We sell our own toy brand online, mostly as gifts, and want a remote control toy humanoid robot for children from three years.
It travels by parcel, so breakage, dead-on-arrival units and lost small parts come straight back to us as returns.

1. Volume is 100,000 a year. Factory price is US$8 at most, with the remote and without cells.
2. It drives by itself on smooth indoor floors at 0.15 m/s or more. When it meets a wall it finds a new way without help.
3. A child can pose head and arms by hand, and they stay put. The head turns at least 25 degrees each way; the arms swing at least 80 degrees forward and back.
4. It plays songs and stories, with lights in face and chest.
5. A hand remote gives at least seven commands. It works from 3 m, up to 60 degrees to either side of the robot's front.
6. The robot runs at 4.5 V on household cells that the buyer can replace. The drive is rated at 2 W. One set lasts 3 hours of driving.
7. The robot is no more than 220 mm high, 180 mm wide and 125 mm deep, with the arms in any pose. Robot, remote and all cells weigh 500 g at most.
8. It meets ASTM F963. Head and arms take a twist of 0.45 N m, and the head takes 100 N straight down from a leaning child.
9. Cells can be reached only with a tool, and no small part of the toy may come loose when they are changed.
10. In its carton it survives a 1 m drop with nothing broken or loose.
11. The look is a glossy white body with translucent blue face, chest and hands, and black details. The remote is black.

---

## What the brief asks of the structure

I budget 374 g for everything, of which the remote with its cells takes 55 g. The robot itself is then about 0.32 kg, or 3.1 N.

Three load cases matter:

- **Driving.** The tyres must move 3.1 N and slip before a gear breaks.
- **Twisting.** 0.45 N m is over a hundred times what an arm's weight needs, so the joints must slip and then meet a solid stop.
- **Leaning.** 100 N on the head must reach the floor without bending an axle.

## One motor that also finds the way out

| Question | Chosen | Alternative | Why it loses |
|---|---|---|---|
| Travel | One motor, wheels in a turret that swings by itself | Two motors, one for each wheel | A second motor, gear train and driver, against the price |
| Legs | Rigid, both feet one block | Walking legs | More drives and joints, and no need asks for steps |
| Posed joints | Greased O-rings | Click detents | They hold only at their steps |
| Cells | Three AA | Three AAA | About 0.9 Ah / 0.5 A = 1.8 h, under the 3 h asked |
| Remote link | Infrared | Radio | A radio part on both boards, against the price |
| Shell split | Front and rear | Left and right | The seam would run down face and chest, through the seats of visor and window |

## Gears, grip and the turn at the wall

A 130-size motor gives 0.8 mN m at 9,000 rpm. Four meshes (8:24, 10:40, 10:20 and 8:16) give 3 × 4 × 2 × 2 = 48 to 1. With a tenth lost in each mesh, the axle gets 0.8 × 48 × 0.66 = 25 mN m. On 18 mm tyres that is 25 / 9 = 2.8 N of pull. Speed is 9,000 / 48 / 60 × π × 18 mm = 177 mm/s, or 0.18 m/s.

The turret axis is 50 mm ahead of the rear axle and 19 mm ahead of the neck. With the weight under the neck it would carry 31 / 50 = 62%, or 1.9 N; the cells in the back make that less. At a friction of 0.8 the tyres slip at about 1.5 N or less, before the motor's rated pull is reached. That protects the teeth in play. If a child holds the robot down, the motor stalls and puts 95 mN m / 4.8 mm = 20 N on the last mesh, whose teeth must still be worked out.

Both drive wheels are fast on one axle, so the turret runs straight and the body trails it. At a wall, the upright shaft's torque swings the turret as soon as a tyre slips. The tyres are 25.4 mm apart. In one turn of the turret the other tyre rolls 12.7 / 9 = 1.4 turns and the shaft makes 1 + 2 × 1.4 = 3.8, so the shaft needs 0.8 N × 25.4 / 3.8 = 5 mN m. The motor must then give 5 / (24 × 0.73) = 0.3 mN m, against 0.8 rated. The rubbing of thrust ring and flange comes on top and must be tested.

One rear wheel is pressed on its axle and the other runs free, so the robot can take a bend.

## From the head to the floor

The 100 N goes through neck, torso and legs into the foot cover's deck. Two ribs on the gearbox lid stand 0.1 mm under that deck and pass the load on. The push lies 3 mm ahead of the neck's axis, so the turret takes 68 N and the rear axle 32 N.

- **Thrust ring:** 68 N / 48 mm² = 1.4 MPa, where ABS yields at about 40.
- **Drive axle, 2 mm:** each wheel runs between two bearings 8.3 mm apart. 34 N × 4.45 × 3.85 / 8.3 = 70 N mm, or 89 MPa.
- **Rear axle, 2 mm:** 16 N at the tread's outer edge, 9.5 mm from the bearing, gives 152 N mm, or 194 MPa.

Drawn C10C wire yields at about 300 MPa, so it carries both.

## Joints that slip, then stop

Each arm has a 10 mm stub, and the head a 24 mm collar, in bores split between the torso halves. A 1.5 mm O-ring squeezed by 0.25 mm gives the friction. At the shoulders I estimate 15 to 40 mN m, against about 13 g × 17 mm = 2.2 mN m of arm weight.

Past the friction, lugs stop the head at 30 degrees and the arms at 90. The twist puts 0.45 / 0.0082 = 55 N on a shoulder lug and 0.45 / 0.0132 = 34 N on the neck lug. Both shear at about 5 MPa, against some 20 for ABS; the torso's 2 mm stop ribs have yet to be checked in bending. The neck must stop because wires run through it.

## Pieces and how they are made

At 100,000 a year, moulds pay for themselves and set the shapes: 1.5 mm walls, 1 degree of draft on walls and 0.7 on bosses.

| Pieces | Material | Process |
|---|---|---|
| Head, torso, arms, feet, doors, remote shells, keys | ABS | Injection moulded |
| Bezel, crown, ear caps, elbow spots, insteps | Black ABS | Injection moulded |
| Remote trims | ABS | Injection moulded, painted |
| Visor, chest window, hands | Blue PC | Injection moulded |
| Gearbox halves, turret dish | ABS | Injection moulded |
| Pinions, spur gear, turret top, drive wheels | Acetal | Injection moulded |
| Crown gears, turret gear | PA6, to run on acetal | Injection moulded |
| Tyres | TPE | Injection moulded |
| Rear wheels, antenna | PP | Injection moulded |
| Shafts and axles | C10C steel, nickel | Cut from wire, knurled; rear axle headed |
| Cell contacts | DC01 steel, nickel | Stamped |
| Cell springs | Spring steel, nickel | Coiled |
| Boards | FR4 | Etched and soldered |

Bearings are greased holes in the mouldings, which saves bought bushes. ABS is chosen for the shells because brittle polystyrene would be a risk in the parcel drop.

Bought parts are motor, speaker, slide switch, lamps, infrared parts, O-rings, gear pins, key domes, connectors, cells and 34 screws.

## Wires that cannot be swapped

The main board has plugs of two, three and four poles for supply, motor and head. A larger plug does not enter a smaller socket, so no two can be swapped, which removes one cause of dead units. The supply leads have a loop, so the torso halves can lie side by side while they are plugged. The motor pair runs down one leg; the speaker and eye pairs go up through the hollow neck.

The infrared receiver stands on its leads just behind the chest window, where the bezel leaves it a clear view of 75 degrees each way.

## Order of building, and service

1. Build the turret in the gearbox floor. The turret gear is pressed on with an anvil under the shaft, before the turret is closed round the axle.
2. Load motor and gears, and screw on the lid.
3. Fit window, board, head and arms into the torso front, plug the leads and close the torso.
4. Screw the foot cover to the legs from below, solder the motor pair to the motor, then add the chassis.
5. Build the remote, fit the cells and close the doors.

Each door has two tabs and one captive screw. The screw floats 5.5 mm in the door, so its 5 mm of thread leaves the boss and the screw stays with the door. The shells open with screws from behind or below.

## Check against the brief

1. **Price:** not costed; parts, moulds and labour must be added up first. One motor, infrared, moulded bearings and hand-posed joints serve it.
2. **Speed:** met on fresh cells, 0.18 m/s at 4.5 V. At the rated load 4.0 V gives only 0.15 m/s, and worn cells less, but the tyres slip before that load is reached; measure the real driving load, and gear the drive faster if it needs to be. Turning at a wall: to be tested.
3. **Posing:** range met, 30 and 90 degrees. Holding: to be tested.
4. **Light:** met in the face, with a lamp in each eye; the chest lamp is planned on the main board but not drawn yet. **Sound:** the speaker is there; the controller that drives it is not drawn yet, and songs and stories still have to be recorded and tested.
5. **Remote:** eight keys are drawn, but not yet the coder that makes commands of them. The line of sight covers 60 degrees; response at that angle and at 3 m is to be tested.
6. **Supply:** met, 4.5 V and a 2 W motor. Three hours: to be tested; about 2 Ah / 0.5 A = 4 h is expected with lights and sound.
7. **Size:** met, 198 mm high, 160 wide and about 113 deep with an arm swung back. **Mass:** the pieces are estimated at 420 g, over my 374 g budget but under 500 g; to be weighed. At that mass the tyres slip at 1.8 N, still below the motor's 2.8 N.
8. **ASTM F963, twist and push:** lugs, thrust ring and axles hold by the sums above, the stop ribs are open; to be tested. The standard's other demands, such as pull and sound level, need a laboratory's test too.
9. **Cell doors:** met, each opens only with a screwdriver and keeps its screw. **Loose parts:** the cell springs are soldered; how well the contact plates' barbs hold is to be tested.
10. **Drop:** to be tested, once the carton is designed.
11. **Look:** met. Key legends still have to be printed.

Weak spots I accept:

- The turret's lowest point is 1.35 mm above the floor, so carpet is out.
- The tyres' pull at a wall tips the turret until its flange runs on the base plate's ring. That land must be greased, or it may hold the turret back.
- The gates of visor, bezel and chest window lie on hidden rims and must be cut flush to 0.1 mm, or the pieces will not seat.

design.py (build123d, millimetres) builds the pieces and their assembly, and ends with product, the parts list, where each made piece names the folder of its shop programs. Its other words: bodies: what moves as one, the first standing still; joins: how the copies of a body hold; joints: a tree, each at 0 in the pose drawn; stops: copies that meet at the end of a range; couples: gears, screws, belts and cables; rolls: how it runs on the floor; springs: their two ends; cables: drawn only; order: each copy with the way it comes from, and how far; show: about six seconds of the product at work; along: threaded on before the wire is fixed; beside: lies by the product; planet: wheels on a carrier; yearly: how many are made in a year; spec: the ratings, loads, sizes and flows of such a product; drives: what moves each axis; tools: tool points with their payload. Part 1 of 4:

FILE: design.py
"""Remote-controlled toy robot: a bump-and-go drive in the feet, a head and two arms posed by hand, lamps, a speaker and an infrared remote."""

import math
from functools import cache
from itertools import cycle

from build123d import *


# ---- Mouldings and their fastenings
WALL, PLAY = 1.5, 0.2
DRAFT, PIN_DRAFT = 1, 0.7  # of walls, and of bosses, ribs and holes
CORNER_R, ROOT_R = 0.75, 0.4  # inside corners between walls, and the roots of ribs and bosses
GATE_ROOM = 0.3  # a seat is so much wider where the piece in it is gated: at the ankles and beside each door
PAST = 2  # a half body reaches so far past its seam, and is trimmed there
FRONT, REAR = -1, 1
SIDES = (1, -1)  # the robot's left and right
BACK, FORE, UP, DOWN = (0, 1, 0), (0, -1, 0), (0, 0, 1), (0, 0, -1)
GROOVE_W, GROOVE_DEPTH = 0.9, 0.55
LIP_H, LIP_INSET, REBATE_INSET = 0.7, 0.9, 0.8
SCREW_D, SCREW_L, PILOT_D, CLEAR_D = 2.3, 8, 1.8, 2.6
BOSS_D, HEAD_BORE_D, TUBE_D, SOCKET_DEPTH = 4.8, 5.0, 7.2, 1.0
SMALL_SCREW_D, SMALL_SCREW_L, SMALL_PILOT_D = 2, 6, 1.6
DOOR_SCREW_L, DOOR_NECK_D, DOOR_NECK_L, DOOR_HOLE_D = 12, 1.6, 7, 1.9  # a captive screw: it floats 5.5 in its door, and its 5 of thread have left the boss by then
LOCATE_PLAY, LEAD_IN = 0.1, 0.4  # of the sockets that locate the drive's housings
TAB_W, TAB_T, STAKE_RIM, STAKE_H = 5, 1.4, 0.8, 0.9
FACET_W, FACET_H, FACET_DEPTH = 4, 6, 0.4
RING_CORD, RING_SQUEEZE, RING_SEAT_L = 1.5, 0.25, 1.6  # the greased O-rings whose friction holds head and arms
DRUM_RIB = 4.3  # from a drum's face to the back of the rib that holds its cap
STOP_T = 2  # of the ribs that stop neck and shoulders

# ---- Head, about its centre
HEAD_Z, NECK_Z = 160, 122
SKULL = [(19.4, -36), (29.5, -31), (37.3, -23), (41.5, -13), (42.8, -1), (40.5, 13.5), (36.4, 21), (29.6, 28.3), (20, 33.4), (10, 35.8), (3, 36.3)]  # radius, height
NECK_R = 19.4
SPIGOT_R, SPIGOT_L, NECK_FLANGE_R = 12, 3, 15
NECK_LUG_W, NECK_LUG_R, NECK_TURN = 6, 17, 30
VISOR = [(0, 17), (21.5, 15.5), (28.2, 11), (31.3, 4)]  # a quarter of its outline
VISOR_PROUD = 0.5
VISOR_RECESS = 1.9
VISOR_TABS, VISOR_SEAT_Y = [(s * 17, t * 12.5) for s in SIDES for t in SIDES], -32.6
EYE_X, LAMP_D = 16.6, 5
EYE_SEAT_Y, LAMP_LEAD_L = -29.5, 4
CROWN = [(11.4, 24), (28.5, 41)]  # its right edge, seen from the front
CROWN_T = 1.7
CROWN_TABS, CROWN_SEAT_Y = [(s * 9, 29) for s in SIDES], -22
MOUTH = [(0, -28.4), (6.5, -27.3), (12.2, -24.2), (22, -25), (38, -22.5)]  # dip, flank, cusp, sag, end
BROW = [(20.5, 15.5), (35, 29)]
EAR_X, EAR_Z, EAR_TILT = 46.5, -9, 6
EAR_R, EAR_CAP_R, EAR_CAP_H = 15.3, 12, 4
HEAD_SCREWS, HEAD_MEET_Y, HEAD_FLOORS = [(26, -19), (-26, -19), (0, 29.5)], -14, (-26.5, -26.5, -23)
SPEAKER_D, SPEAKER_T, SPEAKER_Y, SPEAKER_Z, SPEAKER_PAD_X, SPEAKER_PAD_DEPTH = 27, 5, 35, 2, 9.5, 3.2
GRILLE_D, GRILLE_PITCH = 1.8, 4.6

# ---- Torso, from the floor; rows are height, half width (or inner and outer edge), depth in front of the seam, fullness
DECK_Z = 33
BACK_SHARE = 0.8  # the back's depth against the front's
LEGS = [(DECK_Z, 41, 29.3, 5), (41, 41, 29.3, 5), (43.5, 39.4, 28, 4.2), (48.5, 39, 28, 4), (49.7, 38, 27, 3.8), (60, 36, 26.2, 3.5), (61.5, 30, 21, 3.2)]
LEGS_ROOM = [(DECK_Z + 0.8, 39.5, 27.8, 5), (40, 39.5, 27.8, 5), (43, 37.8, 26.5, 4.2), (47.8, 37.4, 26.3, 4), (49.3, 36.4, 25.5, 3.8), (58.7, 34.7, 24.7, 3.5), (60.2, 28.5, 20, 3.2)]
WAIST = [(57, 32.3, 23.6, 3.2), (80, 33.2, 32.3, 3.2)]
CHEST = [(75, 30.5, 26.5, 3.6), (77, 35.5, 35.8, 4.5), (80, 37.5, 38.8, 5), (85, 38.2, 39.6, 5), (93, 38.4, 39.3, 5), (102, 37.4, 38, 5), (109, 35.8, 36.2, 5), (112.5, 34, 33.6, 4.6), (115, 31.5, 29.3, 4), (117.5, 26, 22, 3), (119, 15, 12, 2.2)]
FIN = [(100, 23, 35, 26, 2.6), (106, 23, 36, 27, 2.6), (112, 23.5, 36.7, 26, 2.6), (116, 24.5, 36.5, 23, 2.5), (120, 26.5, 35.8, 17.5, 2.3), (124, 29.3, 34.4, 9, 2), (125.4, 31.2, 32.8, 2.5, 2)]
STRAP, STRAP_Y = [(47.8, 39.3, 28.4, 4), (60.8, 37, 27.2, 3.5)], 14  # a raised plate on each leg's side, and how far it reaches from the seam
PANEL = [(DECK_Z, 5, 12, 30.2, 4), (40, 7.5, 15, 31, 5), (59, 10.3, 20, 33, 4), (60, 10.3, 12, 33.1, 0.8), (80, 13.5, 16.5, 37.5, 0.8)]  # height, half width in front and at its root, depth, blend
PANEL_ROOM = [(42, 6.5, 13, 29.6, 4.4), (57.5, 9.4, 17, 31.3, 3.6), (58.6, 8.8, 10.4, 31.4, 2), (81, 12.1, 15, 36.1, 0.8)]
PANEL_ROOT_Y = -22
HIP, HIP_Y = [(15.5, 79), (24.7, 67), (41, 58)], -32  # the curved edge of a hip plate, where its bevel would meet that plane
HIP_T, HIP_BEVEL = 1.4, 35
YOKE, YOKE_T = [(0, -32), (26, -20)], 0.8
BUCKLE_W, BUCKLE_H, BUCKLE_Z, BUCKLE_Y = 11, 5.4, 59.4, -34.4
WINDOW_W, WINDOW_H, WINDOW_R, WINDOW_Z, BEZEL_W = 53.6, 21, 5.5, 96.6, 2
WINDOW_FLOOR_Y, BEZEL_LEDGE = -32, 1
BEZEL_Y, WINDOW_Y, PILLOW_Z, PILLOW_R_UP, PILLOW_R_ACROSS = -40.4, -41, -12, 95, 160
WINDOW_TABS = [(s * 16, t * (WINDOW_H - WALL) / 2) for s in SIDES for t in SIDES]
LIGHT_HOLE_D = 8
RECEIVER_X, RECEIVER_W, RECEIVER_H, RECEIVER_T, RECEIVER_LENS_R = -11, 6, 7, 3, 2.2
RECEIVER_RISE, RECEIVER_BEND, RECEIVER_HOLE_D = 12, 5, 0.9  # its back from the board, and its leads' bend below its lens: it looks out 75 degrees each way
SHOULDER_Z, PAD_X, PAD_R = 107, 39.3, 12.8
STUB_R, STUB_L, ARM_FLANGE_R, ARM_FLANGE_T, ARM_LUG_W, ARM_LUG_R, ARM_SWING = 5, 3.1, 7.5, 2.8, 9, 9.7, 90
LEG_EDGE_R = 1  # round the legs' sole, down in the feet's well
LEG_X, LEG_SCREW_Z = 28, 42
TORSO_SCREWS, TORSO_MEET_Y = [(s * x, z) for x, z in ((30, 91), (LEG_X, LEG_SCREW_Z)) for s in SIDES], -16
TORSO_FLOORS = (-30, -30, -25.5, -25.5)  # where the screws' holes end
LEG_POST_Y, LEG_POST_L, RIB_T = {FRONT: -20.5, REAR: 15}, 7, 1.2  # each half has a post under each leg
WIRE_HOLE_X, WIRE_HOLE_D = 24, 8
PACK_W, PACK_Y, PACK_LOW, PACK_TOP = 55, 33, 43, 117.6
BAY_Z = 81.3
SWITCH_X, SWITCH_Z, SWITCH_Y, SWITCH_EARS, SWITCH_TRAVEL = 15, 47.6, 26, 15, 3
SWITCH_DEPTH, SWITCH_PIN_PITCH, SWITCH_PIN_DEPTH, SWITCH_KNOB_L = 7.5, 4, 11.5, 8
BOARD_W, BOARD_H, BOARD_R, BOARD_T, BOARD_Y, BOARD_Z = 44, 32, 2, 1.6, -19.6, 92
BOARD_HOLES, BOARD_HOLE_D = [(s * 18, 4.5) for s in SIDES], 2.7
BOARD_FLOOR_Y, BOARD_RIB_X = -30.5, 6
SOCKETS = {"supply": (13.5, -11.5), "motor": (-13.5, -11.5), "head": (0, 12)}  # JST PH
POLES = {"supply": 2, "motor": 3, "head": 4}  # no two plugs are alike, so none can be swapped; the motor's middle pole is empty
SOCKET_PITCH, SOCKET_OFFSET, LEAD_PITCH = 2, -0.55, 2.54

# ---- Left arm, about the shoulder's axis
ARM_POSE = 5  # swung back
COLLAR_R, COLLAR_END_X = 13.3, 49
BALL_X, BALL_Z, BALL_TILT = 55.5, -0.8, 13
BALL = [(-11, 10.5), (-9.8, 14), (-6.5, 16.1), (-1, 16.6), (5, 14.6), (10, 10.3), (13.2, 5.2), (14.2, 1.5)]  # along its axis, radius
WRIST_X, WRIST_Z = 62.8, -28.5
FOREARM = [(WRIST_Z, 52.8, 72.8, 10, 2), (-23, 51.2, 72.7, 10.7, 2), (-17.5, 49.3, 72, 11.2, 2), (-13.8, 49, 71.1, 11, 2), (-11.3, 50.6, 67.6, 8.8, 2), (-8, 53, 62, 5, 2)]
ARM_SCREW, ARM_MEET_Y, ARM_FLOOR_Y, ARM_PIN = (56, 0), -5, -14.8, (61, -20.5)
SPOT_X, SPOT_Z, SPOT_TILT, SPOT_SEAT_Y, SPOT_T = 59.2, -14.2, 14, -9.6, 3.6
SPOT = [(2.8, -4.3), (4.2, -1.4), (3.3, 4.3)]  # half of its six-sided outline
SPOT_DENT_W, SPOT_DENT_H, SPOT_DENT_Z, SPOT_DENT_DEPTH = 4, 3, 1.4, 0.7
PEG_D, PEG_L = 2.4, 3

# ---- Hand, down from the wrist; radius, height
HAND_TOP = [(10.8, -0.2), (11.2, -2.5), (14.6, -3.4), (16.6, -10.2), (16.6, -11.4)]
HAND_CONE = [(16, -11.4), (15.7, -14), (13.5, -15.2), (8.5, -17), (3.3, -22.5), (3, -24.4)]
HAND_RIBS, HAND_RIB_W, HAND_RIB_H, HAND_WALL = 10, 1.4, 0.6, 1.3
STEM_R, STEM_FLANGE_R = 5, 6.8

# ---- Feet; rows are height, and how far cleft, toe, side and heel stand out
SOLE_Z, SEAM_Z, TOE_GROOVE_Z = 4, 10.4, 19.2
FOOT = [(SEAM_Z, 45.9, 57.4, 51.4, 46.4), (19.5, 45.4, 56.9, 51, 46), (23, 44.5, 55.5, 50.7, 45.8), (26.5, 41.5, 51, 50.3, 45.5), (30, 37, 43, 49.4, 45), (33.5, 31, 36.3, 47.8, 44), (37, 25, 30, 44.8, 42.3), (39.7, 19, 23.5, 40, 39), (41.5, 10, 13, 30, 30)]
SOLE = [(SOLE_Z, 2.8), (5.2, 1.4), (7, 0.6), (SEAM_Z - GROOVE_W, 0)]  # height, and how far the sole tucks in
HEEL_T, HEEL_EDGE = 1, [(36, -16), (44, -10), (49, -2), (60, -1)]
HEEL_GROOVE_Y = 24  # where the toe groove goes on round the heel
INSTEP_X, INSTEP_Y, INSTEP_Z, INSTEP_TILT, INSTEP_T = 23.5, -30.3, 37, 30, 2.8
INSTEP = [(12.3, 0), (12.8, -4), (7.5, -9.4), (0, -11.3)]  # half of its outline, from the shin forward
INSTEP_TABS, INSTEP_SEAT = [(s * 5.5, -5) for s in SIDES], -6
BASE_SCREWS, BASE_MEET_Z = [(s * x, y) for x, y in ((36, -37), (36.5, 29)) for s in SIDES], 17
BASE_FLOORS = (27, 27, 35, 35)
FOOT_RIB_Z = 25  # the lower edge of the ribs that tie the legs' sockets

# ---- Drive; y from the turret's axis, heights from the floor
TURRET_Y, TURRET_D, TURRET_FLANGE_D, OPENING_D, TURRET_FLOOR_Z = -19, 40, 44, 42, 2.4
WHEEL_D, RIM_D, TYRE_W, WHEEL_X, WHEEL_W = 18, 14, 4, 9.2, 6.4
AXLE_Z = WHEEL_D / 2
SHAFT_D, RUNNING_D, PRESS_D, PIN_SEAT_D = 2, 2.2, 1.95, 2.05  # a gear pin leans 0.45 at most in the floor, and the lid catches it within 0.6
AXLE_BEARINGS, TURRET_SCREW_Y, TURRET_NECK_D = (8.25, 16.55), 13, 6.8
REAR_AXLE_Y, REAR_BEARING_X, REAR_WHEEL_X, REAR_WHEEL_W = 50, 20.5, 25, 5
AXLE_HEAD_D, AXLE_HEAD_H = 3.4, 0.8  # keeps the free rear wheel on
MODULE, CROWN_MODULE, BACKLASH = 0.5, 0.6, 0.1  # of the spur meshes and of both crown meshes
PINION, MOTOR_CROWN, SMALL, SPUR, TURRET_GEAR, AXLE_CROWN = 8, 24, 10, 40, 20, 16  # teeth
PINION_SHIFT, SMALL_SHIFT, WHEEL_SHIFT = 0.4, 0.3, -0.1
PINION_TEETH, SMALL_TEETH, WHEEL_TEETH = (0.85, 1.15), (0.9, 1.4), (1.2, 1.2)  # addendum and dedendum in modules; long teeth outlast the bearings' play
SPUR_Y = MODULE * ((SMALL + TURRET_GEAR) / 2 + SMALL_SHIFT + WHEEL_SHIFT)
CROWN_Y = SPUR_Y + MODULE * ((SMALL + SPUR) / 2 + SMALL_SHIFT + WHEEL_SHIFT)
PINION_REACH = CROWN_MODULE * (PINION / 2 + PINION_SHIFT)  # from a pinion's axis to its crown gear's pitch plane
GEARBOX_Z, GEARBOX_WALL, GEARBOX_W, GEARBOX_FRONT = 19, 1.4, 25, -7.6
MOTOR_Z, GEARBOX_R = GEARBOX_Z + GEARBOX_WALL, GEARBOX_WALL / 2
MOTOR_EDGE_R = 0.7  # of the drawn can and its end cap
MOTOR_Y, MOTOR_L, MOTOR_D, MOTOR_FLATS, MOTOR_NOSE_D, MOTOR_TAIL_D, MOTOR_SHAFT_L = 32.5, 25, 20.1, 15.1, 6.15, 10, 9.5  # 130 motor
GEAR_SEAT_Z, SPUR_Z, GEAR_TOP_Z, PIN_Z, PIN_L = 21.4, 25.3, 27.5, 19.7, 10
SPUR_HUB_H, TURRET_GEAR_TOP_Z = 0.3, SPUR_Z - 0.4
CROWN_TOOTH = ((1.35, 0.55), (1.8, 0.4), (2, 0.22))  # a crown tooth's root and tip width at its inner end, middle and outer end
CROWN_ROOT, CROWN_TIP, CROWN_FACE, CROWN_DISC_T = -0.65, 0.55, 1.4, 1.2
CROWN_BACK = CROWN_DISC_T - CROWN_ROOT  # from a crown gear's pitch plane to its back
PINION_L, TURRET_PINION_Z, MOTOR_PINION_GAP = 4.5, 10.8, 3
GEARBOX_SCREW, MOUNT_SCREW = (16, 22), (16, 36)
LID_RIB_X, LID_RIB_Y = 11.6, (-6, 40)
FLOOR_RIB_Y, FLOOR_RIB_Z = (-5.2, 29.9), 24.4  # two ribs stiffen the gearbox's floor and guide its lid
STEP_Y, STEP_Z = 12, GEAR_SEAT_Z - PLAY  # the gearbox's floor is thicker over the thrust ring

# ---- Remote, from the middle of its foot
REMOTE_AT, REMOTE_TURN = (-129, -1), 33
REMOTE_EDGE = [(0, 0.3), (12, 0.3), (21, 0), (23, 8), (25, 24), (24, 35), (24, 44), (28, 55), (29, 67), (26, 77), (14, 84), (0, 85.6)]  # guides its outline
REMOTE_H, REMOTE_HALF_W, REMOTE_DEPTH = 85, 29, 15
REMOTE_SWELL = [(-PAST, 0.05, 0.02), (6, -0.3, -0.15), (10.5, -1.5, -0.7), (13.6, -3.9, -1.9), (REMOTE_DEPTH, -7, -3.6)]  # depth, and how far sides and ends stand out
KEYS, KEYS_Z, KEY_D, KEY_R0, KEY_R1, KEY_GAP, KEY_PROUD = 7, 60.5, 14.6, 11.4, 19.8, 3.2, 1.4
KEY_TRAVEL, KEY_FLANGE, KEY_STEM_D = 1.1, 0.7, 2.4
DOME_D, DOME_H, DOME_STROKE, DOME_PRESS, PILL_D = 5.6, 2.8, 1, 0.2, 2.6
DOME_PEG_X, DOME_PEG_D, DOME_HOLE_D, DOME_VENT_W, DOME_VENT_H = 3, 1.1, 1, 1, 0.3
TRIM_X, TRIM_Z, TRIM_DRUM_R, TRIM_R, TRIM_H = 29.4, 62, 12.8, 9.8, 1.8
NOTCH = [(13.5, 35), (19, 39.3), (30, 41)]  # tip, shoulder and mouth of a waist notch's upper edge
NOTCH_DEPTH, INLAY_T = 1.8, 1.2
SCOOP_D, SCOOP_Z, SCOOP_TILT = 30, 11, 3.5
ANTENNA_X, ANTENNA_Z, ANTENNA_L, ANTENNA_D, ANTENNA_TIP_D, ANTENNA_BASE_R = -17, 84.3, 22.2, 6.6, 4.2, 6.2
ANTENNA_DOME = [(6.2, -1.6), (5.9, -0.2), (5.2, 1.1), (4.1, 1.9)]  # round its foot; radius, height
EMITTER_D, EMITTER_Z = 3, 82.6
REMOTE_SCREWS, REMOTE_MEET_Y, REMOTE_FLOOR_Y = [(17, 18), (-17, 18), (18.5, 74.5)], 1.2, -10.8
REMOTE_BAY_Z = 42
KEY_BOARD_R, KEY_BOARD_TAIL_W, KEY_BOARD_LOW, KEY_BOARD_Y = 20, 24, 20, -7.5
KEY_BOARD_PADS = {"supply": (0, -37.5), "emitter": (0, -26)}  # solder holes
KEY_BOARD_HOLES, KEY_BOARD_PROPS = [(s * 7.5, 36) for s in SIDES], [(s * 9, 61) for s in SIDES]

# ---- Cell bays: cells, their pitch, diameter and length (IEC LR6 and LR03)
AA, AAA = (3, 15, 14.3, 50.3), (2, 11, 10.3, 44.3)
CONTACT_T, CONTACT_SLOT, CONTACT_LIP, TAIL_W, TAIL_L = 0.3, 0.4, 1.5, 2.6, 4.5
DIMPLE_D, DIMPLE_H = 1.6, 0.8  # its flat top, and how high it stands on the plate
BARB, BARB_L, BARB_Y = 0.3, 1.6, 3
SPRING_D, SPRING_WIRE, SPRING_COILS, SPRING_FREE, SPRING_L = 4.2, 0.4, 4, 8, 4  # within the 4.3 minus contact of an IEC LR03; 4.7 N, and 3.4 N on the shortest cell
DOOR_TAB_W, DOOR_TAB_L, DOOR_TAB_T, DOOR_REACH = 6, 1.6, 1.2, 4.9
DOOR_LUG_W, DOOR_LUG_ROOT_W, DOOR_LUG_L, DOOR_LUG_DEPTH = 8, 17, 5.3, 3.7
DOOR_GATE_W = 3
DOOR_PROUD = 0.9  # the door is so much thicker than its recess is deep


# ---- Plain shapes that the pieces are built from

def tan(angle):
    return math.tan(math.radians(angle))


def polar(r, angle):
    return r * math.cos(math.radians(angle)), r * math.sin(math.radians(angle))


def facing(a, b):
    """The plane at a that looks toward b; its x is the product's x, or y if it looks along x."""
    way = (Vector(b) - Vector(a)).normalized()
    across = Vector(0, 1, 0) if abs(way.X) > 0.7 else Vector(1, 0, 0)
    return Plane(a, x_dir=across - way * across.dot(way), z_dir=way)


def pin(a, b, d, draft=0.0):
    """A round pin from a to b, d across at a; with draft it widens on its way."""
    length = (Vector(b) - Vector(a)).length
    if draft:
        return Solid.make_cone(d / 2, d / 2 + length * tan(draft), length, facing(a, b))
    return Solid.make_cylinder(d / 2, length, facing(a, b))


def bar(a, b, w, h, r=0.0, draft=0.0):
    """A bar from a to b, w by h with corners r at a; with draft it widens on its way."""
    length = (Vector(b) - Vector(a)).length
    with BuildPart() as solid:
        for at, more in ((0, 0), (length, length * tan(draft)))[:2 if draft else 1]:
            with BuildSketch(facing(a, b).offset(at)):
                if r:
                    RectangleRounded(w + 2 * more, h + 2 * more, r + more)
                else:
                    Rectangle(w + 2 * more, h + 2 * more)
        if draft:
            loft(ruled=True)
        else:
            extrude(amount=length)
    return solid.part


def rounded(body, r, way):
    """The body with a radius round the flat end that looks that way."""
    with BuildPart() as solid:
        add(body)
        fillet(solid.faces().sort_by(Axis((0, 0, 0), way))[-1].edges(), r)
    return solid.part


def level_edges(body, z):
    return [edge for edge in body.edges() if all(abs((edge @ t).Z - z) < 1e-4 for t in (0, 0.5, 1))]


def turned(profile, plane=Plane.XY):
    """A profile of radius and height, turned about the plane's normal."""
    with BuildPart() as solid:
        with BuildSketch(Plane(plane.origin, x_dir=plane.x_dir, z_dir=-plane.y_dir)):
            with BuildLine():
                Polyline(profile, close=True)
            make_face()
        revolve(axis=Axis(plane.origin, plane.z_dir))
    return solid.part


def through(outline, y0, y1):
    """An outline of x and z, drawn out from y0 to y1."""
    if isinstance(outline, list):
        outline = Face(Wire.make_polygon(outline))
    return Solid.extrude(Plane.XZ.offset(-y0) * outline.face(), (0, y1 - y0, 0))


def both(half):
    """An outline from its right half."""
    return [*half, *((-x, z) for x, z in half[::-1] if x)]


def beyond(side):
    """All that lies past the seam, seen from the half on that side."""
    return bar((0, 0, 30), (0, -side * 120, 30), 300, 360)


def guided(points):
    """A smooth curve that begins and ends on its guide points and keeps inside the others."""
    return Edge.make_bspline(points, [0, 0, 0, *range(len(points) - 2), *[len(points) - 3] * 3], 3)


def even(rows, count=22):
    """Rows at even steps, on curves that pass through the given ones and never overshoot them."""
    steps = [math.hypot(b[0] - a[0], max(abs(v - u) for u, v in zip(a[1:], b[1:]))) for a, b in zip(rows, rows[1:])]
    rates = [[(v - u) / h for u, v in zip(a, b)] for a, b, h in zip(rows, rows[1:], steps)]
    slopes = [rates[0], *([2 * p * q / (p + q) if p * q > 0 else 0 for p, q in zip(a, b)] for a, b in zip(rates, rates[1:])), rates[-1]]
    out = []
    for i in range(count):
        s, k = i * sum(steps) / (count - 1), 0
        while k < len(steps) - 1 and s > steps[k]:
            s, k = s - steps[k], k + 1
        t, h = s / steps[k], steps[k]
        out.append([(1 + 2 * t) * (1 - t) ** 2 * a + t * (1 - t) ** 2 * h * p + t * t * (3 - 2 * t) * b + t * t * (t - 1) * h * q for a, b, p, q in zip(rows[k], rows[k + 1], slopes[k], slopes[k + 1])])
    return out


def shrunk(rows, by, ways, floor=0.0):
    """The rows of a surface that lies so far inside; ways tells which way each column looks out, floor how far the first row rises."""
    if not by:
        return rows
    fine, low, high, out = even(rows, 400), rows[0][0], rows[-1][0], []
    for row in rows:
        share = (row[0] - low) / (high - low)
        z = row[0] - by * share + floor * (1 - share)
        near = [(r, math.copysign(math.sqrt(max(by * by - (r[0] - z) ** 2, 0)), by)) for r in fine if abs(r[0] - z) <= abs(by) + 1e-6] or [(row, by)]
        out.append((z, *(way * (min if by > 0 else max)(way * r[i] - reach for r, reach in near) if way else row[i] for i, way in enumerate(ways, 1))))
    return out


def half_section(side, z, x0, x1, depth, fullness):
    """A level section of a half shell; fullness 2 is an ellipse, 5 a rounded box. Its flanks lean in by the draft."""
    points = []
    for k in range(17):
        across, out = polar(1, 180 * k / 16)
        y = (depth + PAST) * abs(round(out, 9)) ** (2 / fullness) - PAST
        half = (x1 - x0) / 2 - y * tan(DRAFT)
        points.append(((x0 + x1) / 2 + half * math.copysign(abs(round(across, 9)) ** (2 / fullness), across), side * y, z))
    return Wire([guided(points), Edge.make_line(points[-1], points[0])])


def half_body(rows, side, smooth=True):
    """A half body through its rows, smooth or stepped."""
    return Solid.make_loft([half_section(side, *row) for row in (even(rows) if smooth else rows)], ruled=not smooth)


def moved_in(points, by):
    """Points of a curve that runs anticlockwise round a body, so far inside it."""
    line = Edge.make_spline(points)
    spots = [(line.position_at(k / 14), line.tangent_at(k / 14)) for k in range(15)]
    return [(p.X - by * t.Y, p.Y + by * t.X) for p, t in spots]


def domed(points, plane, start=()):
    """A smooth profile of radius and height, turned about the plane's normal; start: straight steps that lead up to it."""
    first = start[0] if start else points[0]
    with BuildPart() as solid:
        with BuildSketch(Plane(plane.origin, x_dir=plane.x_dir, z_dir=-plane.y_dir)):
            with BuildLine():
                Spline(points)
                Polyline(points[-1], (0, points[-1][1]), (0, first[1]), *start, points[0])
            make_face()
        revolve(axis=Axis(plane.origin, plane.z_dir))
    return solid.part


def diamonds(surface, w, h, back):
    """The room behind a window: its face follows the surface y(x, z) and is cut into diamond facets."""
    nx, nz = math.ceil(w / FACET_W), math.ceil(h / FACET_H)
    node = {(i, j): Vector(i * FACET_W / 2, surface(i * FACET_W / 2, j * FACET_H / 2) + FACET_DEPTH * ((i + j) % 2), j * FACET_H / 2) for i in range(-nx, nx + 1) for j in range(-nz, nz + 1)}
    flats = []
    for i in range(-nx, nx):
        for j in range(-nz, nz):
            a, b, c, d = node[i, j], node[i + 1, j], node[i + 1, j + 1], node[i, j + 1]
            flats += [(a, b, d), (b, c, d)] if (i + j) % 2 else [(a, b, c), (a, c, d)]
    rims = [[node[i, s * nz] for i in range(-nx, nx + 1)] for s in SIDES] + [[node[s * nx, j] for j in range(-nz, nz + 1)] for s in SIDES]
    behind = lambda p: Vector(p.X, back, p.Z)
    flats += [(*rim, behind(rim[-1]), behind(rim[0])) for rim in rims]
    flats.append([behind(node[s * nx, t * nz]) for s, t in ((1, 1), (-1, 1), (-1, -1), (1, -1))])
    return Solid(Shell([Face(Wire.make_polygon(flat)) for flat in flats]))


# ---- Features that several shells share. A shell is its outside less its room.

def shell(outside, room):
    with BuildPart() as piece:
        add(outside)
        add(room, mode=Mode.SUBTRACT)
    return piece.part


def bosses(spots, meet):
    """Screw bosses of a front half, which end at y = meet."""
    return [pin((x, meet, z), (x, -50, z), BOSS_D, PIN_DRAFT) for x, z in spots]


def pilot(mouth, floor, d=PILOT_D):
    """A tapered hole for a thread-forming screw."""
    return pin(mouth, floor, d + 0.1, -PIN_DRAFT)


def seat_hole(mouth, floor, d):
    """A blind hole with a lead-in, which locates a pin or a boss."""
    depth = (Vector(floor) - Vector(mouth)).length
    return turned([(0, 0), (d / 2 + LEAD_IN, 0), (d / 2, LEAD_IN), (d / 2, depth), (0, depth)], facing(mouth, floor))


def pilots(spots, meet, floors, d=PILOT_D):
    """The holes of a front half's bosses; floors gives the y at which each ends."""
    return [pilot((x, meet + 0.5, z), (x, floor, z), d) for (x, z), floor in zip(spots, cycle(floors))]


def tubes(spots, meet):
    """Screw tubes of a rear half; each takes its boss in a socket."""
    return [pin((x, meet - SOCKET_DEPTH, z), (x, 50, z), TUBE_D, PIN_DRAFT) - pin((x, meet - 2, z), (x, meet, z), BOSS_D + PLAY) for x, z in spots]


def tube_roots(hollow, spots, meet):
    """The hollow with a radius round the foot of each screw tube; the tube itself covers the stem that is left."""
    with BuildPart() as room:
        add(hollow)
        add([pin((x, meet - SOCKET_DEPTH, z), (x, 50, z), TUBE_D - 0.1, PIN_DRAFT) for x, z in spots], mode=Mode.SUBTRACT)
        fillet([edge for edge in room.edges(Select.NEW) if edge.center().Y > 0], CORNER_R)
    return room.part


def screw_wells(spots, meet):
    return [pin((x, meet + WALL, z), (x, 50, z), HEAD_BORE_D, PIN_DRAFT) + pin((x, meet - 1, z), (x, meet + WALL, z), CLEAR_D) for x, z in spots]


def tab(seat, staked, shoulder=True):
    """A tab that passes through a shell from its seat, and is staked with heat behind it."""
    at = lambda depth: seat.origin + seat.z_dir * depth
    with BuildPart() as solid:
        add(bar(at(WALL), at(-9), TAB_W, TAB_T, 0, PIN_DRAFT))
        if shoulder:
            add(bar(at(0), at(-9), TAB_W + 1.4, TAB_T + 1.4, 0.5, PIN_DRAFT))
        head = (TAB_W + 2 * STAKE_RIM, TAB_T + 2 * STAKE_RIM)
        if staked:
            add(bar(at(WALL), at(WALL + STAKE_H), *head))
        else:
            add(bar(at(WALL), at(WALL + STAKE_H * head[0] * head[1] / (TAB_W * TAB_T)), TAB_W, TAB_T, 0, -PIN_DRAFT))
    return solid.part


def tab_slot(seat, shoulder=True):
    at = lambda depth: seat.origin + seat.z_dir * depth
    slot = bar(at(-1), at(WALL + 1), TAB_W + PLAY / 2, TAB_T + PLAY / 2)
    return slot + bar(at(0), at(-12), TAB_W + 1.8, TAB_T + 1.8, 0.5, PIN_DRAFT) if shoulder else slot


def tab_pad(seat):
    return bar(seat.origin + seat.z_dir * WALL, seat.origin - seat.z_dir * 14, TAB_W + 4.2, TAB_T + 4.2, 1.5, DRAFT)


def seats(spots, y):
    return [facing((x, y, z), (x, y + 1, z)) for x, z in spots]


def drum(plane, r, cap_r, length):
    """The slanted drum round an ear or a side trim; the plane is its outer face."""
    return turned([(0, -length), (r + length * tan(9), -length), (r, -1.4), (r - 0.4, -0.6), (r - 1.2, -0.15), (cap_r - 0.5, 0), (0, 0)], plane)


def drum_room(plane, r, cap_r, length):
    """The hollow of a drum, with the slot that traps its cap's flange."""
    slot, rib = -WALL - 1.7, -DRUM_RIB
    return turned([(0, -length), (r - WALL + (length - 1.4) * tan(9), -length), (r - WALL + 0.4, rib - 0.2), (cap_r - 0.6, rib), (cap_r - 0.6, slot), (cap_r + 1.5, slot + 0.12), (cap_r + 1.5, -WALL - 0.08), (cap_r + 0.15, -WALL), (cap_r + 0.15, 3), (0, 3)], plane)


def drum_backing(plane, r):
    """The wall behind that slot, where the shell alone is too thin for it; it runs from the seam to the shell's back."""
    return plane * bar((0, 0, 3 - DRUM_RIB), (-20, 0, 3 - DRUM_RIB), 2 * r, 6, 0, PIN_DRAFT)


def cap(r, height):
    """A domed cap with a flange behind the drum's wall."""
    low, skin = -WALL - 1.5, 1.3
    with BuildPart() as piece:
        with BuildSketch(Plane.XZ):
            with BuildLine():
                Polyline((r - skin, -0.7), (r - skin + 0.1, low), (r + 1.3, low), (r + 1.3, -WALL - 0.1), (r, -WALL - 0.1), (r - 0.1, 0.3))
                TangentArc((0, height), (r - 0.1, 0.3), tangent=(1, 0))
                TangentArc((0, height - skin), (r - skin, -0.7), tangent=(1, 0))
                Line((0, height), (0, height - skin))
            make_face()
        revolve(axis=Axis.Z)
    return piece.part


def lip_outline(edge, inset):
    return both([(x - inset, z) for x, z in edge])


# ---- Head

@cache
def skull(inset, side=FRONT, start=()):
    return domed(moved_in(SKULL, inset), Plane(origin=(0, 0, 0), x_dir=(0, -side, 0), z_dir=(0, 0, 1)), start)


@cache
def skull_radii(inset):
    line = Edge.make_spline(moved_in(SKULL, inset))
    return [line.position_at(k / 200) for k in range(201)]


def face_y(x, z, inset):
    """How far forward the skull reaches at x and z."""
    radii = skull_radii(inset)
    a, b = next((a, b) for a, b in zip(radii, radii[1:]) if b.Y >= z)
    return -math.sqrt((a.X + (b.X - a.X) * (z - a.Y) / (b.Y - a.Y)) ** 2 - x * x)


def visor_outline(more=0.0):
    (_, top), (x1, z1), (x2, z2), (x3, z3) = VISOR
    with BuildSketch() as outline:
        with BuildLine():
            for s in SIDES:
                ThreePointArc((-x1, s * z1), (0, s * top), (x1, s * z1))
                Line((s * x3, -z3), (s * x3, z3))
                for t in SIDES:
                    ThreePointArc((s * x1, t * z1), (s * x2, t * z2), (s * x3, t * z3))
        make_face()
        if more:
            offset(amount=more, kind=Kind.INTERSECTION)
    return outline.sketch


def mouth_groove():
    dip, flank, cusp, sag, end = MOUTH
    with BuildSketch() as band:
        with BuildLine():
            for rise in (GROOVE_W / 2, -GROOVE_W / 2):
                at = lambda p, s: (s * p[0], p[1] + rise)
                Spline(at(cusp, -1), at(flank, -1), at(dip, 1), at(flank, 1), at(cusp, 1))
                for s in SIDES:
                    ThreePointArc(at(cusp, s), at(sag, s), at(end, s))
            for s in SIDES:
                Line((s * end[0], end[1] - GROOVE_W / 2), (s * end[0], end[1] + GROOVE_W / 2))
        make_face()
    return band.sketch


def brow_groove(s):
    (x0, z0), (x1, z1) = BROW
    return [(s * x0, z0), (s * x1, z1), (s * x1, z1 + 1.3 * GROOVE_W), (s * x0, z0 + 1.3 * GROOVE_W)]


def ear_plane(s):
    out, down = polar(1, EAR_TILT)
    return Plane((s * EAR_X, 0, EAR_Z), x_dir=(0, 1, 0), z_dir=(s * out, 0, -down))


def turned_away(plane, side):
    """The same plane, with its x pointing away from the half on that side."""
    return Plane(plane.origin, x_dir=(0, -side, 0), z_dir=plane.z_dir)


def crest(side, wall=0.0):
    """The band over the top of the head, or the hollow a wall's thickness inside it; it narrows toward the brow and the nape."""
    with BuildPart() as band:
        for y, inset in ((-side * PAST, wall), (side * 42, wall + 42 * tan(DRAFT))):
            with BuildSketch(Plane.XZ.offset(-y)):
                (x0, z0), (x1, z1) = CROWN
                Polygon(*both([(x0, z0 + inset - 0.6), (x1 - inset - wall, z1)]), align=None)
        loft(ruled=True)
        add(skull(wall - CROWN_T, side), mode=Mode.INTERSECT)
    return band.part


@cache
def head_outside(side):
    under = NECK_Z - HEAD_Z
    flange = under - SPIGOT_L
    neck = ((SPIGOT_R - 2, flange - 1.6), (NECK_FLANGE_R, flange - 1.45), (NECK_FLANGE_R, flange - 0.05), (SPIGOT_R, flange), (SPIGOT_R, under), (NECK_R, under + 0.25))
    with BuildPart() as body:
        add(skull(0, side, neck))
        grooves = [through(mouth_groove(), side * 50, -side * PAST), *(through(brow_groove(s), side * 50, -side * PAST) for s in SIDES)] if side == FRONT else []
        add([groove - skull(GROOVE_DEPTH, side) for groove in grooves], mode=Mode.SUBTRACT)
        add([drum(turned_away(ear_plane(s), side), EAR_R, EAR_CAP_R, 14) for s in SIDES])
        if side == FRONT:
            add(bar((0, -NECK_LUG_R, flange - 0.75), (0, -SPIGOT_R, flange - 0.75), NECK_LUG_W, 1.3))
            add(through(visor_outline(PLAY / 2), -50, -15) - skull(VISOR_RECESS), mode=Mode.SUBTRACT)
            add([tab_slot(seat) for seat in seats(VISOR_TABS, VISOR_SEAT_Y) + seats(CROWN_TABS, CROWN_SEAT_Y)], mode=Mode.SUBTRACT)
            add([pin((s * EYE_X, EYE_SEAT_Y + 1, 0), (s * EYE_X, -50, 0), LAMP_D + 0.05, PIN_DRAFT) for s in SIDES], mode=Mode.SUBTRACT)
        else:
            add(crest(REAR) - skull(WALL / 2, REAR))
            add(screw_wells(HEAD_SCREWS, HEAD_MEET_Y), mode=Mode.SUBTRACT)
            holes = [(0, 0), *(polar(ring * GRILLE_PITCH, 60 * k / ring) for ring in (1, 2) for k in range(6 * ring))]
            add([pin((x, SPEAKER_Y + 1, SPEAKER_Z + z), (x, 50, SPEAKER_Z + z), GRILLE_D) for x, z in holes], mode=Mode.SUBTRACT)
    return body.part


@cache
def head_room(side):
    under = NECK_Z - HEAD_Z
    neck = ((SPIGOT_R - WALL, under - SPIGOT_L - 3), (SPIGOT_R - WALL, under + WALL), (NECK_R - 2.5, under + 2.2))
    with BuildPart() as room:
        add(beyond(side))
        if side == FRONT:
            add(skull(LIP_INSET) & bar((0, -1, 0), (0, LIP_H, 0), 100, 100), mode=Mode.SUBTRACT)
        else:
            add(skull(REBATE_INSET, REAR) & bar((0, -1, 0), (0, LIP_H + PLAY, 0), 100, 100))
        add(skull(WALL, side, neck))
        add([drum_room(turned_away(ear_plane(s), side), EAR_R, EAR_CAP_R, 16) for s in SIDES])
        if side == FRONT:
            add(through(visor_outline(PLAY + WALL), -50, -20) - skull(VISOR_RECESS + WALL), mode=Mode.SUBTRACT)
            add([tab_pad(seat) for seat in seats(VISOR_TABS, VISOR_SEAT_Y) + seats(CROWN_TABS, CROWN_SEAT_Y)], mode=Mode.SUBTRACT)
            add([pin((s * EYE_X, EYE_SEAT_Y, 0), (s * EYE_X, -45, 0), LAMP_D + 2.4, DRAFT) for s in SIDES], mode=Mode.SUBTRACT)
            add(bosses(HEAD_SCREWS, HEAD_MEET_Y), mode=Mode.SUBTRACT)
            add(pilots(HEAD_SCREWS, HEAD_MEET_Y, HEAD_FLOORS))
        else:
            add(crest(REAR, CROWN_T + 0.3))
            add(tubes(HEAD_SCREWS, HEAD_MEET_Y), mode=Mode.SUBTRACT)
            fillet(room.edges(Select.NEW), ROOT_R)
            r = SPEAKER_D / 2
            ring = [(r + 0.1, -2), (r + 1.6, -2), (r + 1.8, 9), (r - 1.6, 9), (r - 1.2, 0), (r + 0.1, 0)]
            add(turned(ring, facing((0, SPEAKER_Y, SPEAKER_Z), (0, 50, SPEAKER_Z))), mode=Mode.SUBTRACT)
            fillet(room.edges(Select.NEW), ROOT_R)
    return room.part


def make_head_front():
    return shell(head_outside(FRONT), head_room(FRONT))


def make_head_rear():
    return shell(head_outside(REAR), head_room(REAR))


def visor_outside():
    with BuildPart() as body:
        add(through(visor_outline(), -50, -20))
        add(skull(-VISOR_PROUD), mode=Mode.INTERSECT)
    return body.part


def visor_room(staked):
    with BuildPart() as room:
        add(diamonds(lambda x, z: face_y(x, z, WALL - VISOR_PROUD), 2 * VISOR[-1][0], 2 * VISOR[0][1], -10))
        add([tab(seat, staked) for seat in seats(VISOR_TABS, VISOR_SEAT_Y)], mode=Mode.SUBTRACT)
    return room.part


def make_visor(staked=True):
    return shell(visor_outside(), visor_room(staked))


def crown_room(staked):
    with BuildPart() as room:
        add([skull(-0.1), beyond(FRONT)])
        add([tab(seat, staked) for seat in seats(CROWN_TABS, CROWN_SEAT_Y)], mode=Mode.SUBTRACT)
    return room.part


def make_crown(staked=True):
    return shell(crest(FRONT), crown_room(staked))


def make_ear_cap():
    return cap(EAR_CAP_R, EAR_CAP_H)


# ---- Cell bays, their doors and contacts, as on toys of this kind: the origin is the middle of the bay, at the mouth of the door's recess, which looks along +y

def bay_sizes(cells):
    """Width, length from end wall to end wall, and depth of the floor under the mouth of the door's recess."""
    count, pitch, d, length = cells
    return count * pitch + 0.4, DIMPLE_H + length + SPRING_L + 2 * CONTACT_T, WALL + d + 0.5


def cell_xs(cells):
    return [(k - (cells[0] - 1) / 2) * cells[1] for k in range(cells[0])]


def contact_spots(cells):
    """Each contact's middle, its end of the bay (1 the upper), and how many cells it touches; the cells lie in series."""
    xs = cell_xs(cells)
    bridges = [((a + b) / 2, (1, -1)[k % 2], 2) for k, (a, b) in enumerate(zip(xs, xs[1:]))]
    return [(xs[0], -1, 1), *bridges, (xs[-1], (-1, 1)[len(xs) % 2], 1)]


def contact_width(cells, count):
    return count * cells[1] - 2


def door_screw(cells):
    return 0, -DOOR_LUG_DEPTH + WALL, -bay_sizes(cells)[1] / 2 - DOOR_LUG_L


def door_span(cells):
    """The heights of a door's lower and upper edge."""
    half = bay_sizes(cells)[1] / 2
    return PLAY - WALL - half, half + DOOR_REACH


def door_tab_xs(cells):
    return [s * (bay_sizes(cells)[0] / 2 - DOOR_TAB_W + 1) for s in SIDES]


def door_neck(cells, more=0.0):
    """The flared neck that ties the screw's lug to the door."""
    return both([(DOOR_LUG_W / 2 - 0.5 + more, door_screw(cells)[2]), (DOOR_LUG_ROOT_W / 2 + more, door_span(cells)[0] + 0.5 - more), (DOOR_LUG_ROOT_W / 2 + more, door_span(cells)[0] + 1)])


def bay_pocket(cells):
    w, length, depth = bay_sizes(cells)
    x, seat, z = door_screw(cells)
    low, top = door_span(cells)
    notch_low = length / 2 + WALL + PLAY
    notch_z, notch_h = (notch_low + top + PLAY) / 2, top + PLAY - notch_low
    with BuildPart() as pocket:
        add(bar((0, -WALL, (low + top) / 2), (0, 3, (low + top) / 2), w + 2 * WALL, top - low + 2 * PLAY, 1.5))
        add(bar((w / 2 + WALL, -WALL, 0), (w / 2 + WALL, 3, 0), 2 * GATE_ROOM, DOOR_GATE_W + 2, 0.25))  # room for the door's gate
        add(rounded(bar((0, -depth, 0), (0, 0, 0), w, length - 2 * CONTACT_LIP, 0, PIN_DRAFT), CORNER_R, FORE))
        for at, end, count in contact_spots(cells):
            wide, slot = contact_width(cells, count), end * (length - CONTACT_SLOT) / 2
            add(bar((at, -depth, slot), (at, 0, slot), wide + 0.1, CONTACT_SLOT, 0, PIN_DRAFT))
            add(bar((at, -depth, end * (length / 2 - 1.3)), (at, 0, end * (length / 2 - 1.3)), wide - 2, 2, 0, PIN_DRAFT))
            if count == 1:
                add(bar((at, -depth - WALL - 1, end * (length / 2 - 0.5)), (at, -depth + 1, end * (length / 2 - 0.5)), TAIL_W + 0.4, 1))
        add([bar((at, -2 * WALL - 0.5, notch_z), (at, 0, notch_z), DOOR_TAB_W + 2 * PLAY, notch_h) for at in door_tab_xs(cells)])
        add(bar((x, -DOOR_LUG_DEPTH, z), (x, 3, z), DOOR_LUG_W, DOOR_LUG_W, 3.9, DRAFT))
        add(through(door_neck(cells, PLAY), -WALL, 3))
        add(pin((x, seat - DOOR_NECK_L, z), (x, seat, z), CLEAR_D, PIN_DRAFT))
        add(pilot((x, seat - DOOR_NECK_L + 0.5, z), (x, seat - DOOR_SCREW_L - 1, z)))
    return pocket.part


def bay_walls(cells, more=0.0):
    """The bay's back and the door screw's boss, as they stand in the room; more widens the ledge behind the door at its sides and top."""
    w, length, depth = bay_sizes(cells)
    x, seat, z = door_screw(cells)
    low, top = door_span(cells)
    with BuildPart() as walls:
        add(bar((0, -depth - 1.4, 0), (0, 3, 0), w + 2.8, length + 2.8, 1, PIN_DRAFT))
        add(bar((0, -2 * WALL, (low + top + more) / 2), (0, 3, (low + top + more) / 2), w + 5.6 + 2 * more, top - low + 3 + more, 2.5))
        fillet(walls.edges(Select.NEW).group_by(Axis.Y)[0], CORNER_R)
        add(bar((x, -DOOR_LUG_DEPTH - WALL, z), (x, 3, z), DOOR_LUG_W + 3, DOOR_LUG_W + 3, 1, PIN_DRAFT))
        add(through(door_neck(cells, WALL + PLAY), -2 * WALL, 3))
        add(pin((x, seat - DOOR_SCREW_L - 0.2, z), (x, 0, z), BOSS_D, PIN_DRAFT))
        add(bar((x, 1 - depth, z + 3), (x, 0, z + 3), RIB_T, 3, 0, PIN_DRAFT))
    return walls.part


def tab_ways(cells):
    """Where the core reaches up behind the wall for the door's tabs."""
    z = door_span(cells)[1] + DOOR_TAB_L / 2 + PLAY
    return [bar((at, -5, z), (at, -WALL, z), DOOR_TAB_W + 4 * PLAY, DOOR_TAB_L + 2 * PLAY) for at in door_tab_xs(cells)]


def door(cells):
    """A rib runs between each two cells, and one down each side."""
    x, seat, z = door_screw(cells)
    w, length, _ = bay_sizes(cells)
    low, top = door_span(cells)
    face = Plane.XZ.offset(-DOOR_PROUD)
    ribs = [*(at + cells[1] / 2 for at in cell_xs(cells)[:-1]), *(s * (w / 2 - PLAY - RIB_T / 2) for s in SIDES)]
    with BuildPart() as piece:
        with BuildSketch(face):
            with Locations((0, (low + top) / 2)):
                RectangleRounded(w + 2 * (WALL - PLAY), top - low, 1.4)
            Polygon(*door_neck(cells), align=None)
            with Locations((x, z)):
                Circle(DOOR_LUG_W / 2 - PLAY)
        extrude(amount=DOOR_PROUD + WALL)
        add(pin((x, -WALL, z), (x, -DOOR_LUG_DEPTH, z), DOOR_LUG_W - 3 * PLAY, -PIN_DRAFT))
        add([bar((at, -WALL, 0), (at, -WALL - cells[2] / 4, 0), RIB_T, length - 2 * CONTACT_LIP - 1, 0, -PIN_DRAFT) for at in ribs])
        for at in door_tab_xs(cells):
            with BuildSketch(Plane.YZ.offset(at)):
                Polygon((-1, top - DOOR_TAB_T), (-1, top), (-WALL - 0.15, top), (-WALL - 0.15, top + DOOR_TAB_L), (-WALL - 1.15, top + DOOR_TAB_L - 0.3), (-WALL - 1.4, top - DOOR_TAB_T), align=None)
            extrude(amount=DOOR_TAB_W / 2, both=True)
        add(pin((x, seat, z), (x, 2, z), HEAD_BORE_D, DRAFT), mode=Mode.SUBTRACT)
        add(pin((x, -5, z), (x, 0, z), DOOR_HOLE_D), mode=Mode.SUBTRACT)  # free on the screw's neck, and narrower than its thread
    return piece.part


def contact_outline(cells, count):
    """Corners of a plate, with y up from the bay's floor: a barb on each edge bites into the slot, and a single plate has a solder tail."""
    half, height = contact_width(cells, count) / 2, cells[2] + 0.3
    tail = [(TAIL_W / 2, -TAIL_L), (TAIL_W / 2, 0)] if count == 1 else []
    return both([*tail, (half - 0.4, 0), (half, 0.8), (half, BARB_Y), (half + BARB, BARB_Y + BARB_L), (half, BARB_Y + BARB_L), (half, height - 0.4), (half - 0.4, height)])


def dimple_spots(cells, count):
    return [((k - (count - 1) / 2) * cells[1], cells[2] / 2) for k in range(count)]


def contact(cells, count):
    """A plate on z = 0 with an embossed dimple for each cell: the dimple meets a plus pole, or centres the spring under a minus pole."""
    with BuildPart() as piece:
        with BuildSketch():
            Polygon(*contact_outline(cells, count), align=None)
            if count == 1:
                with Locations((0, TAIL_W / 2 - TAIL_L)):
                    Circle(0.6, mode=Mode.SUBTRACT)
        extrude(amount=CONTACT_T)
        for z, mode in ((CONTACT_T, Mode.ADD), (0, Mode.SUBTRACT)):
            with Locations([(x, y, z) for x, y in dimple_spots(cells, count)]):
                Cone(DIMPLE_D / 2 + DIMPLE_H, DIMPLE_D / 2, DIMPLE_H, align=(Align.CENTER, Align.CENTER, Align.MIN), mode=mode)
    return piece.part


def contact_places(cells, count):
    _, length, depth = bay_sizes(cells)
    return [Location(Plane((x, -depth, end * length / 2), x_dir=(-end, 0, 0), z_dir=(0, 0, -end))) for x, end, n in contact_spots(cells) if n == count]

def spring_places(cells):
    """A spring stands under each minus pole; the first cell has that pole down, on the first single contact."""
    _, length, depth = bay_sizes(cells)
    return [Pos(x, cells[2] / 2 - depth, 0) * Rot(180 * (k % 2), 0, 0) * Pos(0, 0, CONTACT_T - length / 2) for k, x in enumerate(cell_xs(cells))]


def cell_places(cells):
    return [at * Pos(0, 0, SPRING_L) for at in spring_places(cells)]


BAY = Pos(0, PACK_Y, BAY_Z)
REMOTE_BAY = Pos(0, REMOTE_DEPTH, REMOTE_BAY_Z)


def make_battery_door():
    return door(AA)


def make_end_contact():
    return contact(AA, 1)


def make_bridge_contact():
    return contact(AA, 2)


def make_cell_spring():
    with BuildPart() as piece:
        with BuildSketch():
            Circle(SPRING_D / 2)
            Circle(SPRING_D / 2 - SPRING_WIRE, mode=Mode.SUBTRACT)
        extrude(amount=SPRING_L)
    return piece.part


# ---- Torso

def trunk(rows, side, inset=0.0, smooth=False):
    """A half body from rows of height, half width, front depth and fullness."""
    rows = [(z, w, depth * (BACK_SHARE if side == REAR else 1), n) for z, w, depth, n in rows]
    rows = shrunk(rows, inset, (1, 1, 0), inset) if smooth else [(z, w - inset, depth - inset, n) for z, w, depth, n in rows]
    return half_body([(z, -w, w, depth, n) for z, w, depth, n in rows], side, smooth)


def fins(side, inset=0.0):
    rows = [(z, x0, x1, depth * (BACK_SHARE if side == REAR else 1), n) for z, x0, x1, depth, n in FIN]
    if inset:
        rows = [(z + inset * (k == 0), x0 + 1.2 * inset, x1 - inset, depth - 1.3 * inset, n) for k, (z, x0, x1, depth, n) in enumerate(rows[:-2])]
        rows.append((FIN[-2][0] - inset, FIN[-1][1], FIN[-1][2], FIN[-2][3] - inset, 2))
    fin = half_body(rows, side)
    return [fin, fin.mirror(Plane.YZ)]


def panel(rows, root=PANEL_ROOT_Y):
    """The belly panel; its front blends into its flanks."""
    sections = []
    for z, w, flare, depth, blend in rows:
        edges = [Edge.make_line((blend - w, -depth, z), (w - blend, -depth, z)), Edge.make_line((flare, root, z), (-flare, root, z))]
        for s in SIDES:
            corner, foot = Vector(s * w, -depth, z), Vector(s * flare, root, z)
            flank = corner + (foot - corner).normalized() * blend
            edges += [Edge.make_bezier((s * (w - blend), -depth, z), corner, flank), Edge.make_line(flank, foot)]
        sections.append(Wire(edges))
    return Solid.make_loft(sections, ruled=True)


def hip_zone(s, side):
    """What a hip plate covers; its edge slopes down to the waist."""
    with BuildSketch() as outline:
        with BuildLine():
            edge = ThreePointArc(*((s * x, z) for x, z in HIP))
            Polyline(edge @ 1, (s * 70, HIP[-1][1]), (s * 70, HIP[0][1]), edge @ 0)
        make_face()
    slope = Vector(-s * tan(HIP_BEVEL), -side * (BACK_SHARE if side == REAR else 1), 0)
    start = Vector(0, slope.Y * HIP_Y, 0) - slope * 4
    return Solid.extrude((Plane.XZ * outline.face()).translate(start), slope * (5.5 - HIP_Y))


def shoulder_plane(s, side):
    return Plane((0, 0, SHOULDER_Z), x_dir=(0, -side, 0), z_dir=(s, 0, 0))


def window_bar(y0, y1, more, draft=0.0, z=0.0):
    return bar((0, y0, z), (0, y1, z), WINDOW_W + 2 * more, WINDOW_H + 2 * more, WINDOW_R + more, draft)


def leg_posts(*sides):
    return [(s * LEG_X, LEG_POST_Y[side]) for side in sides for s in SIDES]


def pack(inset=0.0):
    z = (PACK_LOW + PACK_TOP) / 2
    return bar((0, PACK_Y - inset, z), (0, -1 if inset else 4, z), PACK_W - 2 * inset, PACK_TOP - PACK_LOW - 2 * inset, 4 - inset, DRAFT)


def lip_edge(rows, low, high):
    """The seam's straight edge between two rows, from one height to another."""
    (z0, w0, *_), (z1, w1, *_) = rows
    return [(w0 + (w1 - w0) * (z - z0) / (z1 - z0), z) for z in (low, high)]


def ring_bore(r, start, end):
    """The profile of a split bore round a stub of radius r: a seat that squeezes the O-ring, then the plain bearing."""
    seat = r + RING_CORD - RING_SQUEEZE
    return [(seat, start), (seat, start + RING_SEAT_L), (r + PLAY, start + RING_SEAT_L + 0.05), (r + PLAY, end), (0, end)]


NECK_SEAT_Z, STUB_SEAT_X = NECK_Z - SPIGOT_L + PLAY, PAD_X - STUB_L + 2 * PLAY  # where those bores begin
TORSO_LIPS = (lip_edge(LEGS[:2], 35.5, 39.5), lip_edge(LEGS[4:6], 50.5, 57.5), lip_edge(WAIST, 63, 73), lip_edge(CHEST[3:5], 84, 92))


@cache
def torso_outside(side):
    upright = Plane(origin=(0, 0, 0), x_dir=(0, -side, 0), z_dir=(0, 0, 1))
    with BuildPart() as body:
        add(trunk(LEGS, side))
        fillet(max(level_edges(body, DECK_Z), key=lambda edge: edge.length), LEG_EDGE_R)
        (low, *_), (top, *_) = STRAP
        add(trunk(STRAP, side) & bar((0, side * STRAP_Y, (low + top) / 2), (0, -side * 2 * PAST, (low + top) / 2), 100, top - low - 0.6, 0, PIN_DRAFT))
        add(trunk(WAIST, side))
        add([trunk(WAIST, side, -HIP_T) & hip_zone(s, side) for s in SIDES])
        add(trunk(CHEST, side, smooth=True))
        if side == FRONT:
            collar = Solid.extrude(Face(Wire.make_polygon([(x, y, 111) for x, y in both([*YOKE, (YOKE[1][0] + 1, 1.5)])])), (0, 0, 12))
            add(trunk(CHEST, side, -YOKE_T, smooth=True) & collar)
        add(fins(side))
        add(turned([(0, 113), (NECK_R, 113), (NECK_R, NECK_Z - 0.35), (SPIGOT_R, NECK_Z - 0.1), (0, NECK_Z - 0.1)], upright))
        add([turned([(0, 28), (PAD_R, 28), (PAD_R, PAD_X - 0.25), (STUB_R, PAD_X), (0, PAD_X)], shoulder_plane(s, side)) for s in SIDES])
        add([pin((x, y, DECK_Z - LEG_POST_L), (x, y, DECK_Z + 1), BOSS_D, PIN_DRAFT) for x, y in leg_posts(side)])
        add([pilot((x, y, DECK_Z - LEG_POST_L - 0.5), (x, y, DECK_Z + 0.2)) for x, y in leg_posts(side)], mode=Mode.SUBTRACT)
        if side == FRONT:
            add(panel(PANEL))
            add(bar((0, BUCKLE_Y, BUCKLE_Z), (0, BUCKLE_Y + 2, BUCKLE_Z), BUCKLE_W, BUCKLE_H, 1, 10))
            add(rounded(window_bar(WINDOW_FLOOR_Y, -45, BEZEL_W + 0.1, PIN_DRAFT, WINDOW_Z), CORNER_R, BACK), mode=Mode.SUBTRACT)
            add([tab_slot(seat, shoulder=False) for seat in seats([(x, WINDOW_Z + z) for x, z in WINDOW_TABS], WINDOW_FLOOR_Y)], mode=Mode.SUBTRACT)
            add(pin((0, -35, WINDOW_Z), (0, -29, WINDOW_Z), LIGHT_HOLE_D), mode=Mode.SUBTRACT)
            add(bar((RECEIVER_X, -35, WINDOW_Z - 0.8), (RECEIVER_X, -29, WINDOW_Z - 0.8), RECEIVER_W + 2, RECEIVER_H + 3.6, 1), mode=Mode.SUBTRACT)
        else:
            add(pack())
            fillet([edge for edge in body.edges(Select.NEW) if edge.center().Z < SHOULDER_Z], CORNER_R)
            add([pin((x, TORSO_MEET_Y - 3, z), (x, 0, z), TUBE_D + 3) for x, z in TORSO_SCREWS])
            add(screw_wells(TORSO_SCREWS, TORSO_MEET_Y), mode=Mode.SUBTRACT)
            add(BAY * bay_pocket(AA), mode=Mode.SUBTRACT)
            add(bar((SWITCH_X, PACK_Y - 3, SWITCH_Z), (SWITCH_X, PACK_Y + 1, SWITCH_Z), 10, 6.4, 1, 3), mode=Mode.SUBTRACT)
            add(bar((SWITCH_X, SWITCH_Y, SWITCH_Z), (SWITCH_X, PACK_Y, SWITCH_Z), SWITCH_TRAVEL + 3.8, 3.8), mode=Mode.SUBTRACT)
    return body.part


def legs_room(side):
    """The hollow of the legs, with a radius along its floor and under the hips."""
    with BuildPart() as room:
        add(trunk([(z, w, depth - 0.4 * (side == REAR), n) for z, w, depth, n in LEGS_ROOM], side))
        add(bar((0, -side * 3, DECK_Z), (0, side * 35, DECK_Z), 100, 2.6, 0, PIN_DRAFT), mode=Mode.SUBTRACT)
        fillet([max(edges, key=lambda edge: edge.length) for edges in (room.edges(Select.NEW), level_edges(room, LEGS_ROOM[-2][0]))], CORNER_R)
    return room.part if side == FRONT else tube_roots(room.part, TORSO_SCREWS[2:], TORSO_MEET_Y)


def chest_room(side):
    with BuildPart() as room:
        add(trunk(CHEST, side, WALL, smooth=True))
        if side == FRONT:
            add(window_bar(WINDOW_FLOOR_Y + WALL, -45, BEZEL_W + WALL, PIN_DRAFT, WINDOW_Z), mode=Mode.SUBTRACT)
            fillet(room.edges(Select.NEW), ROOT_R)
    return room.part if side == FRONT else tube_roots(room.part, TORSO_SCREWS[:2], TORSO_MEET_Y)
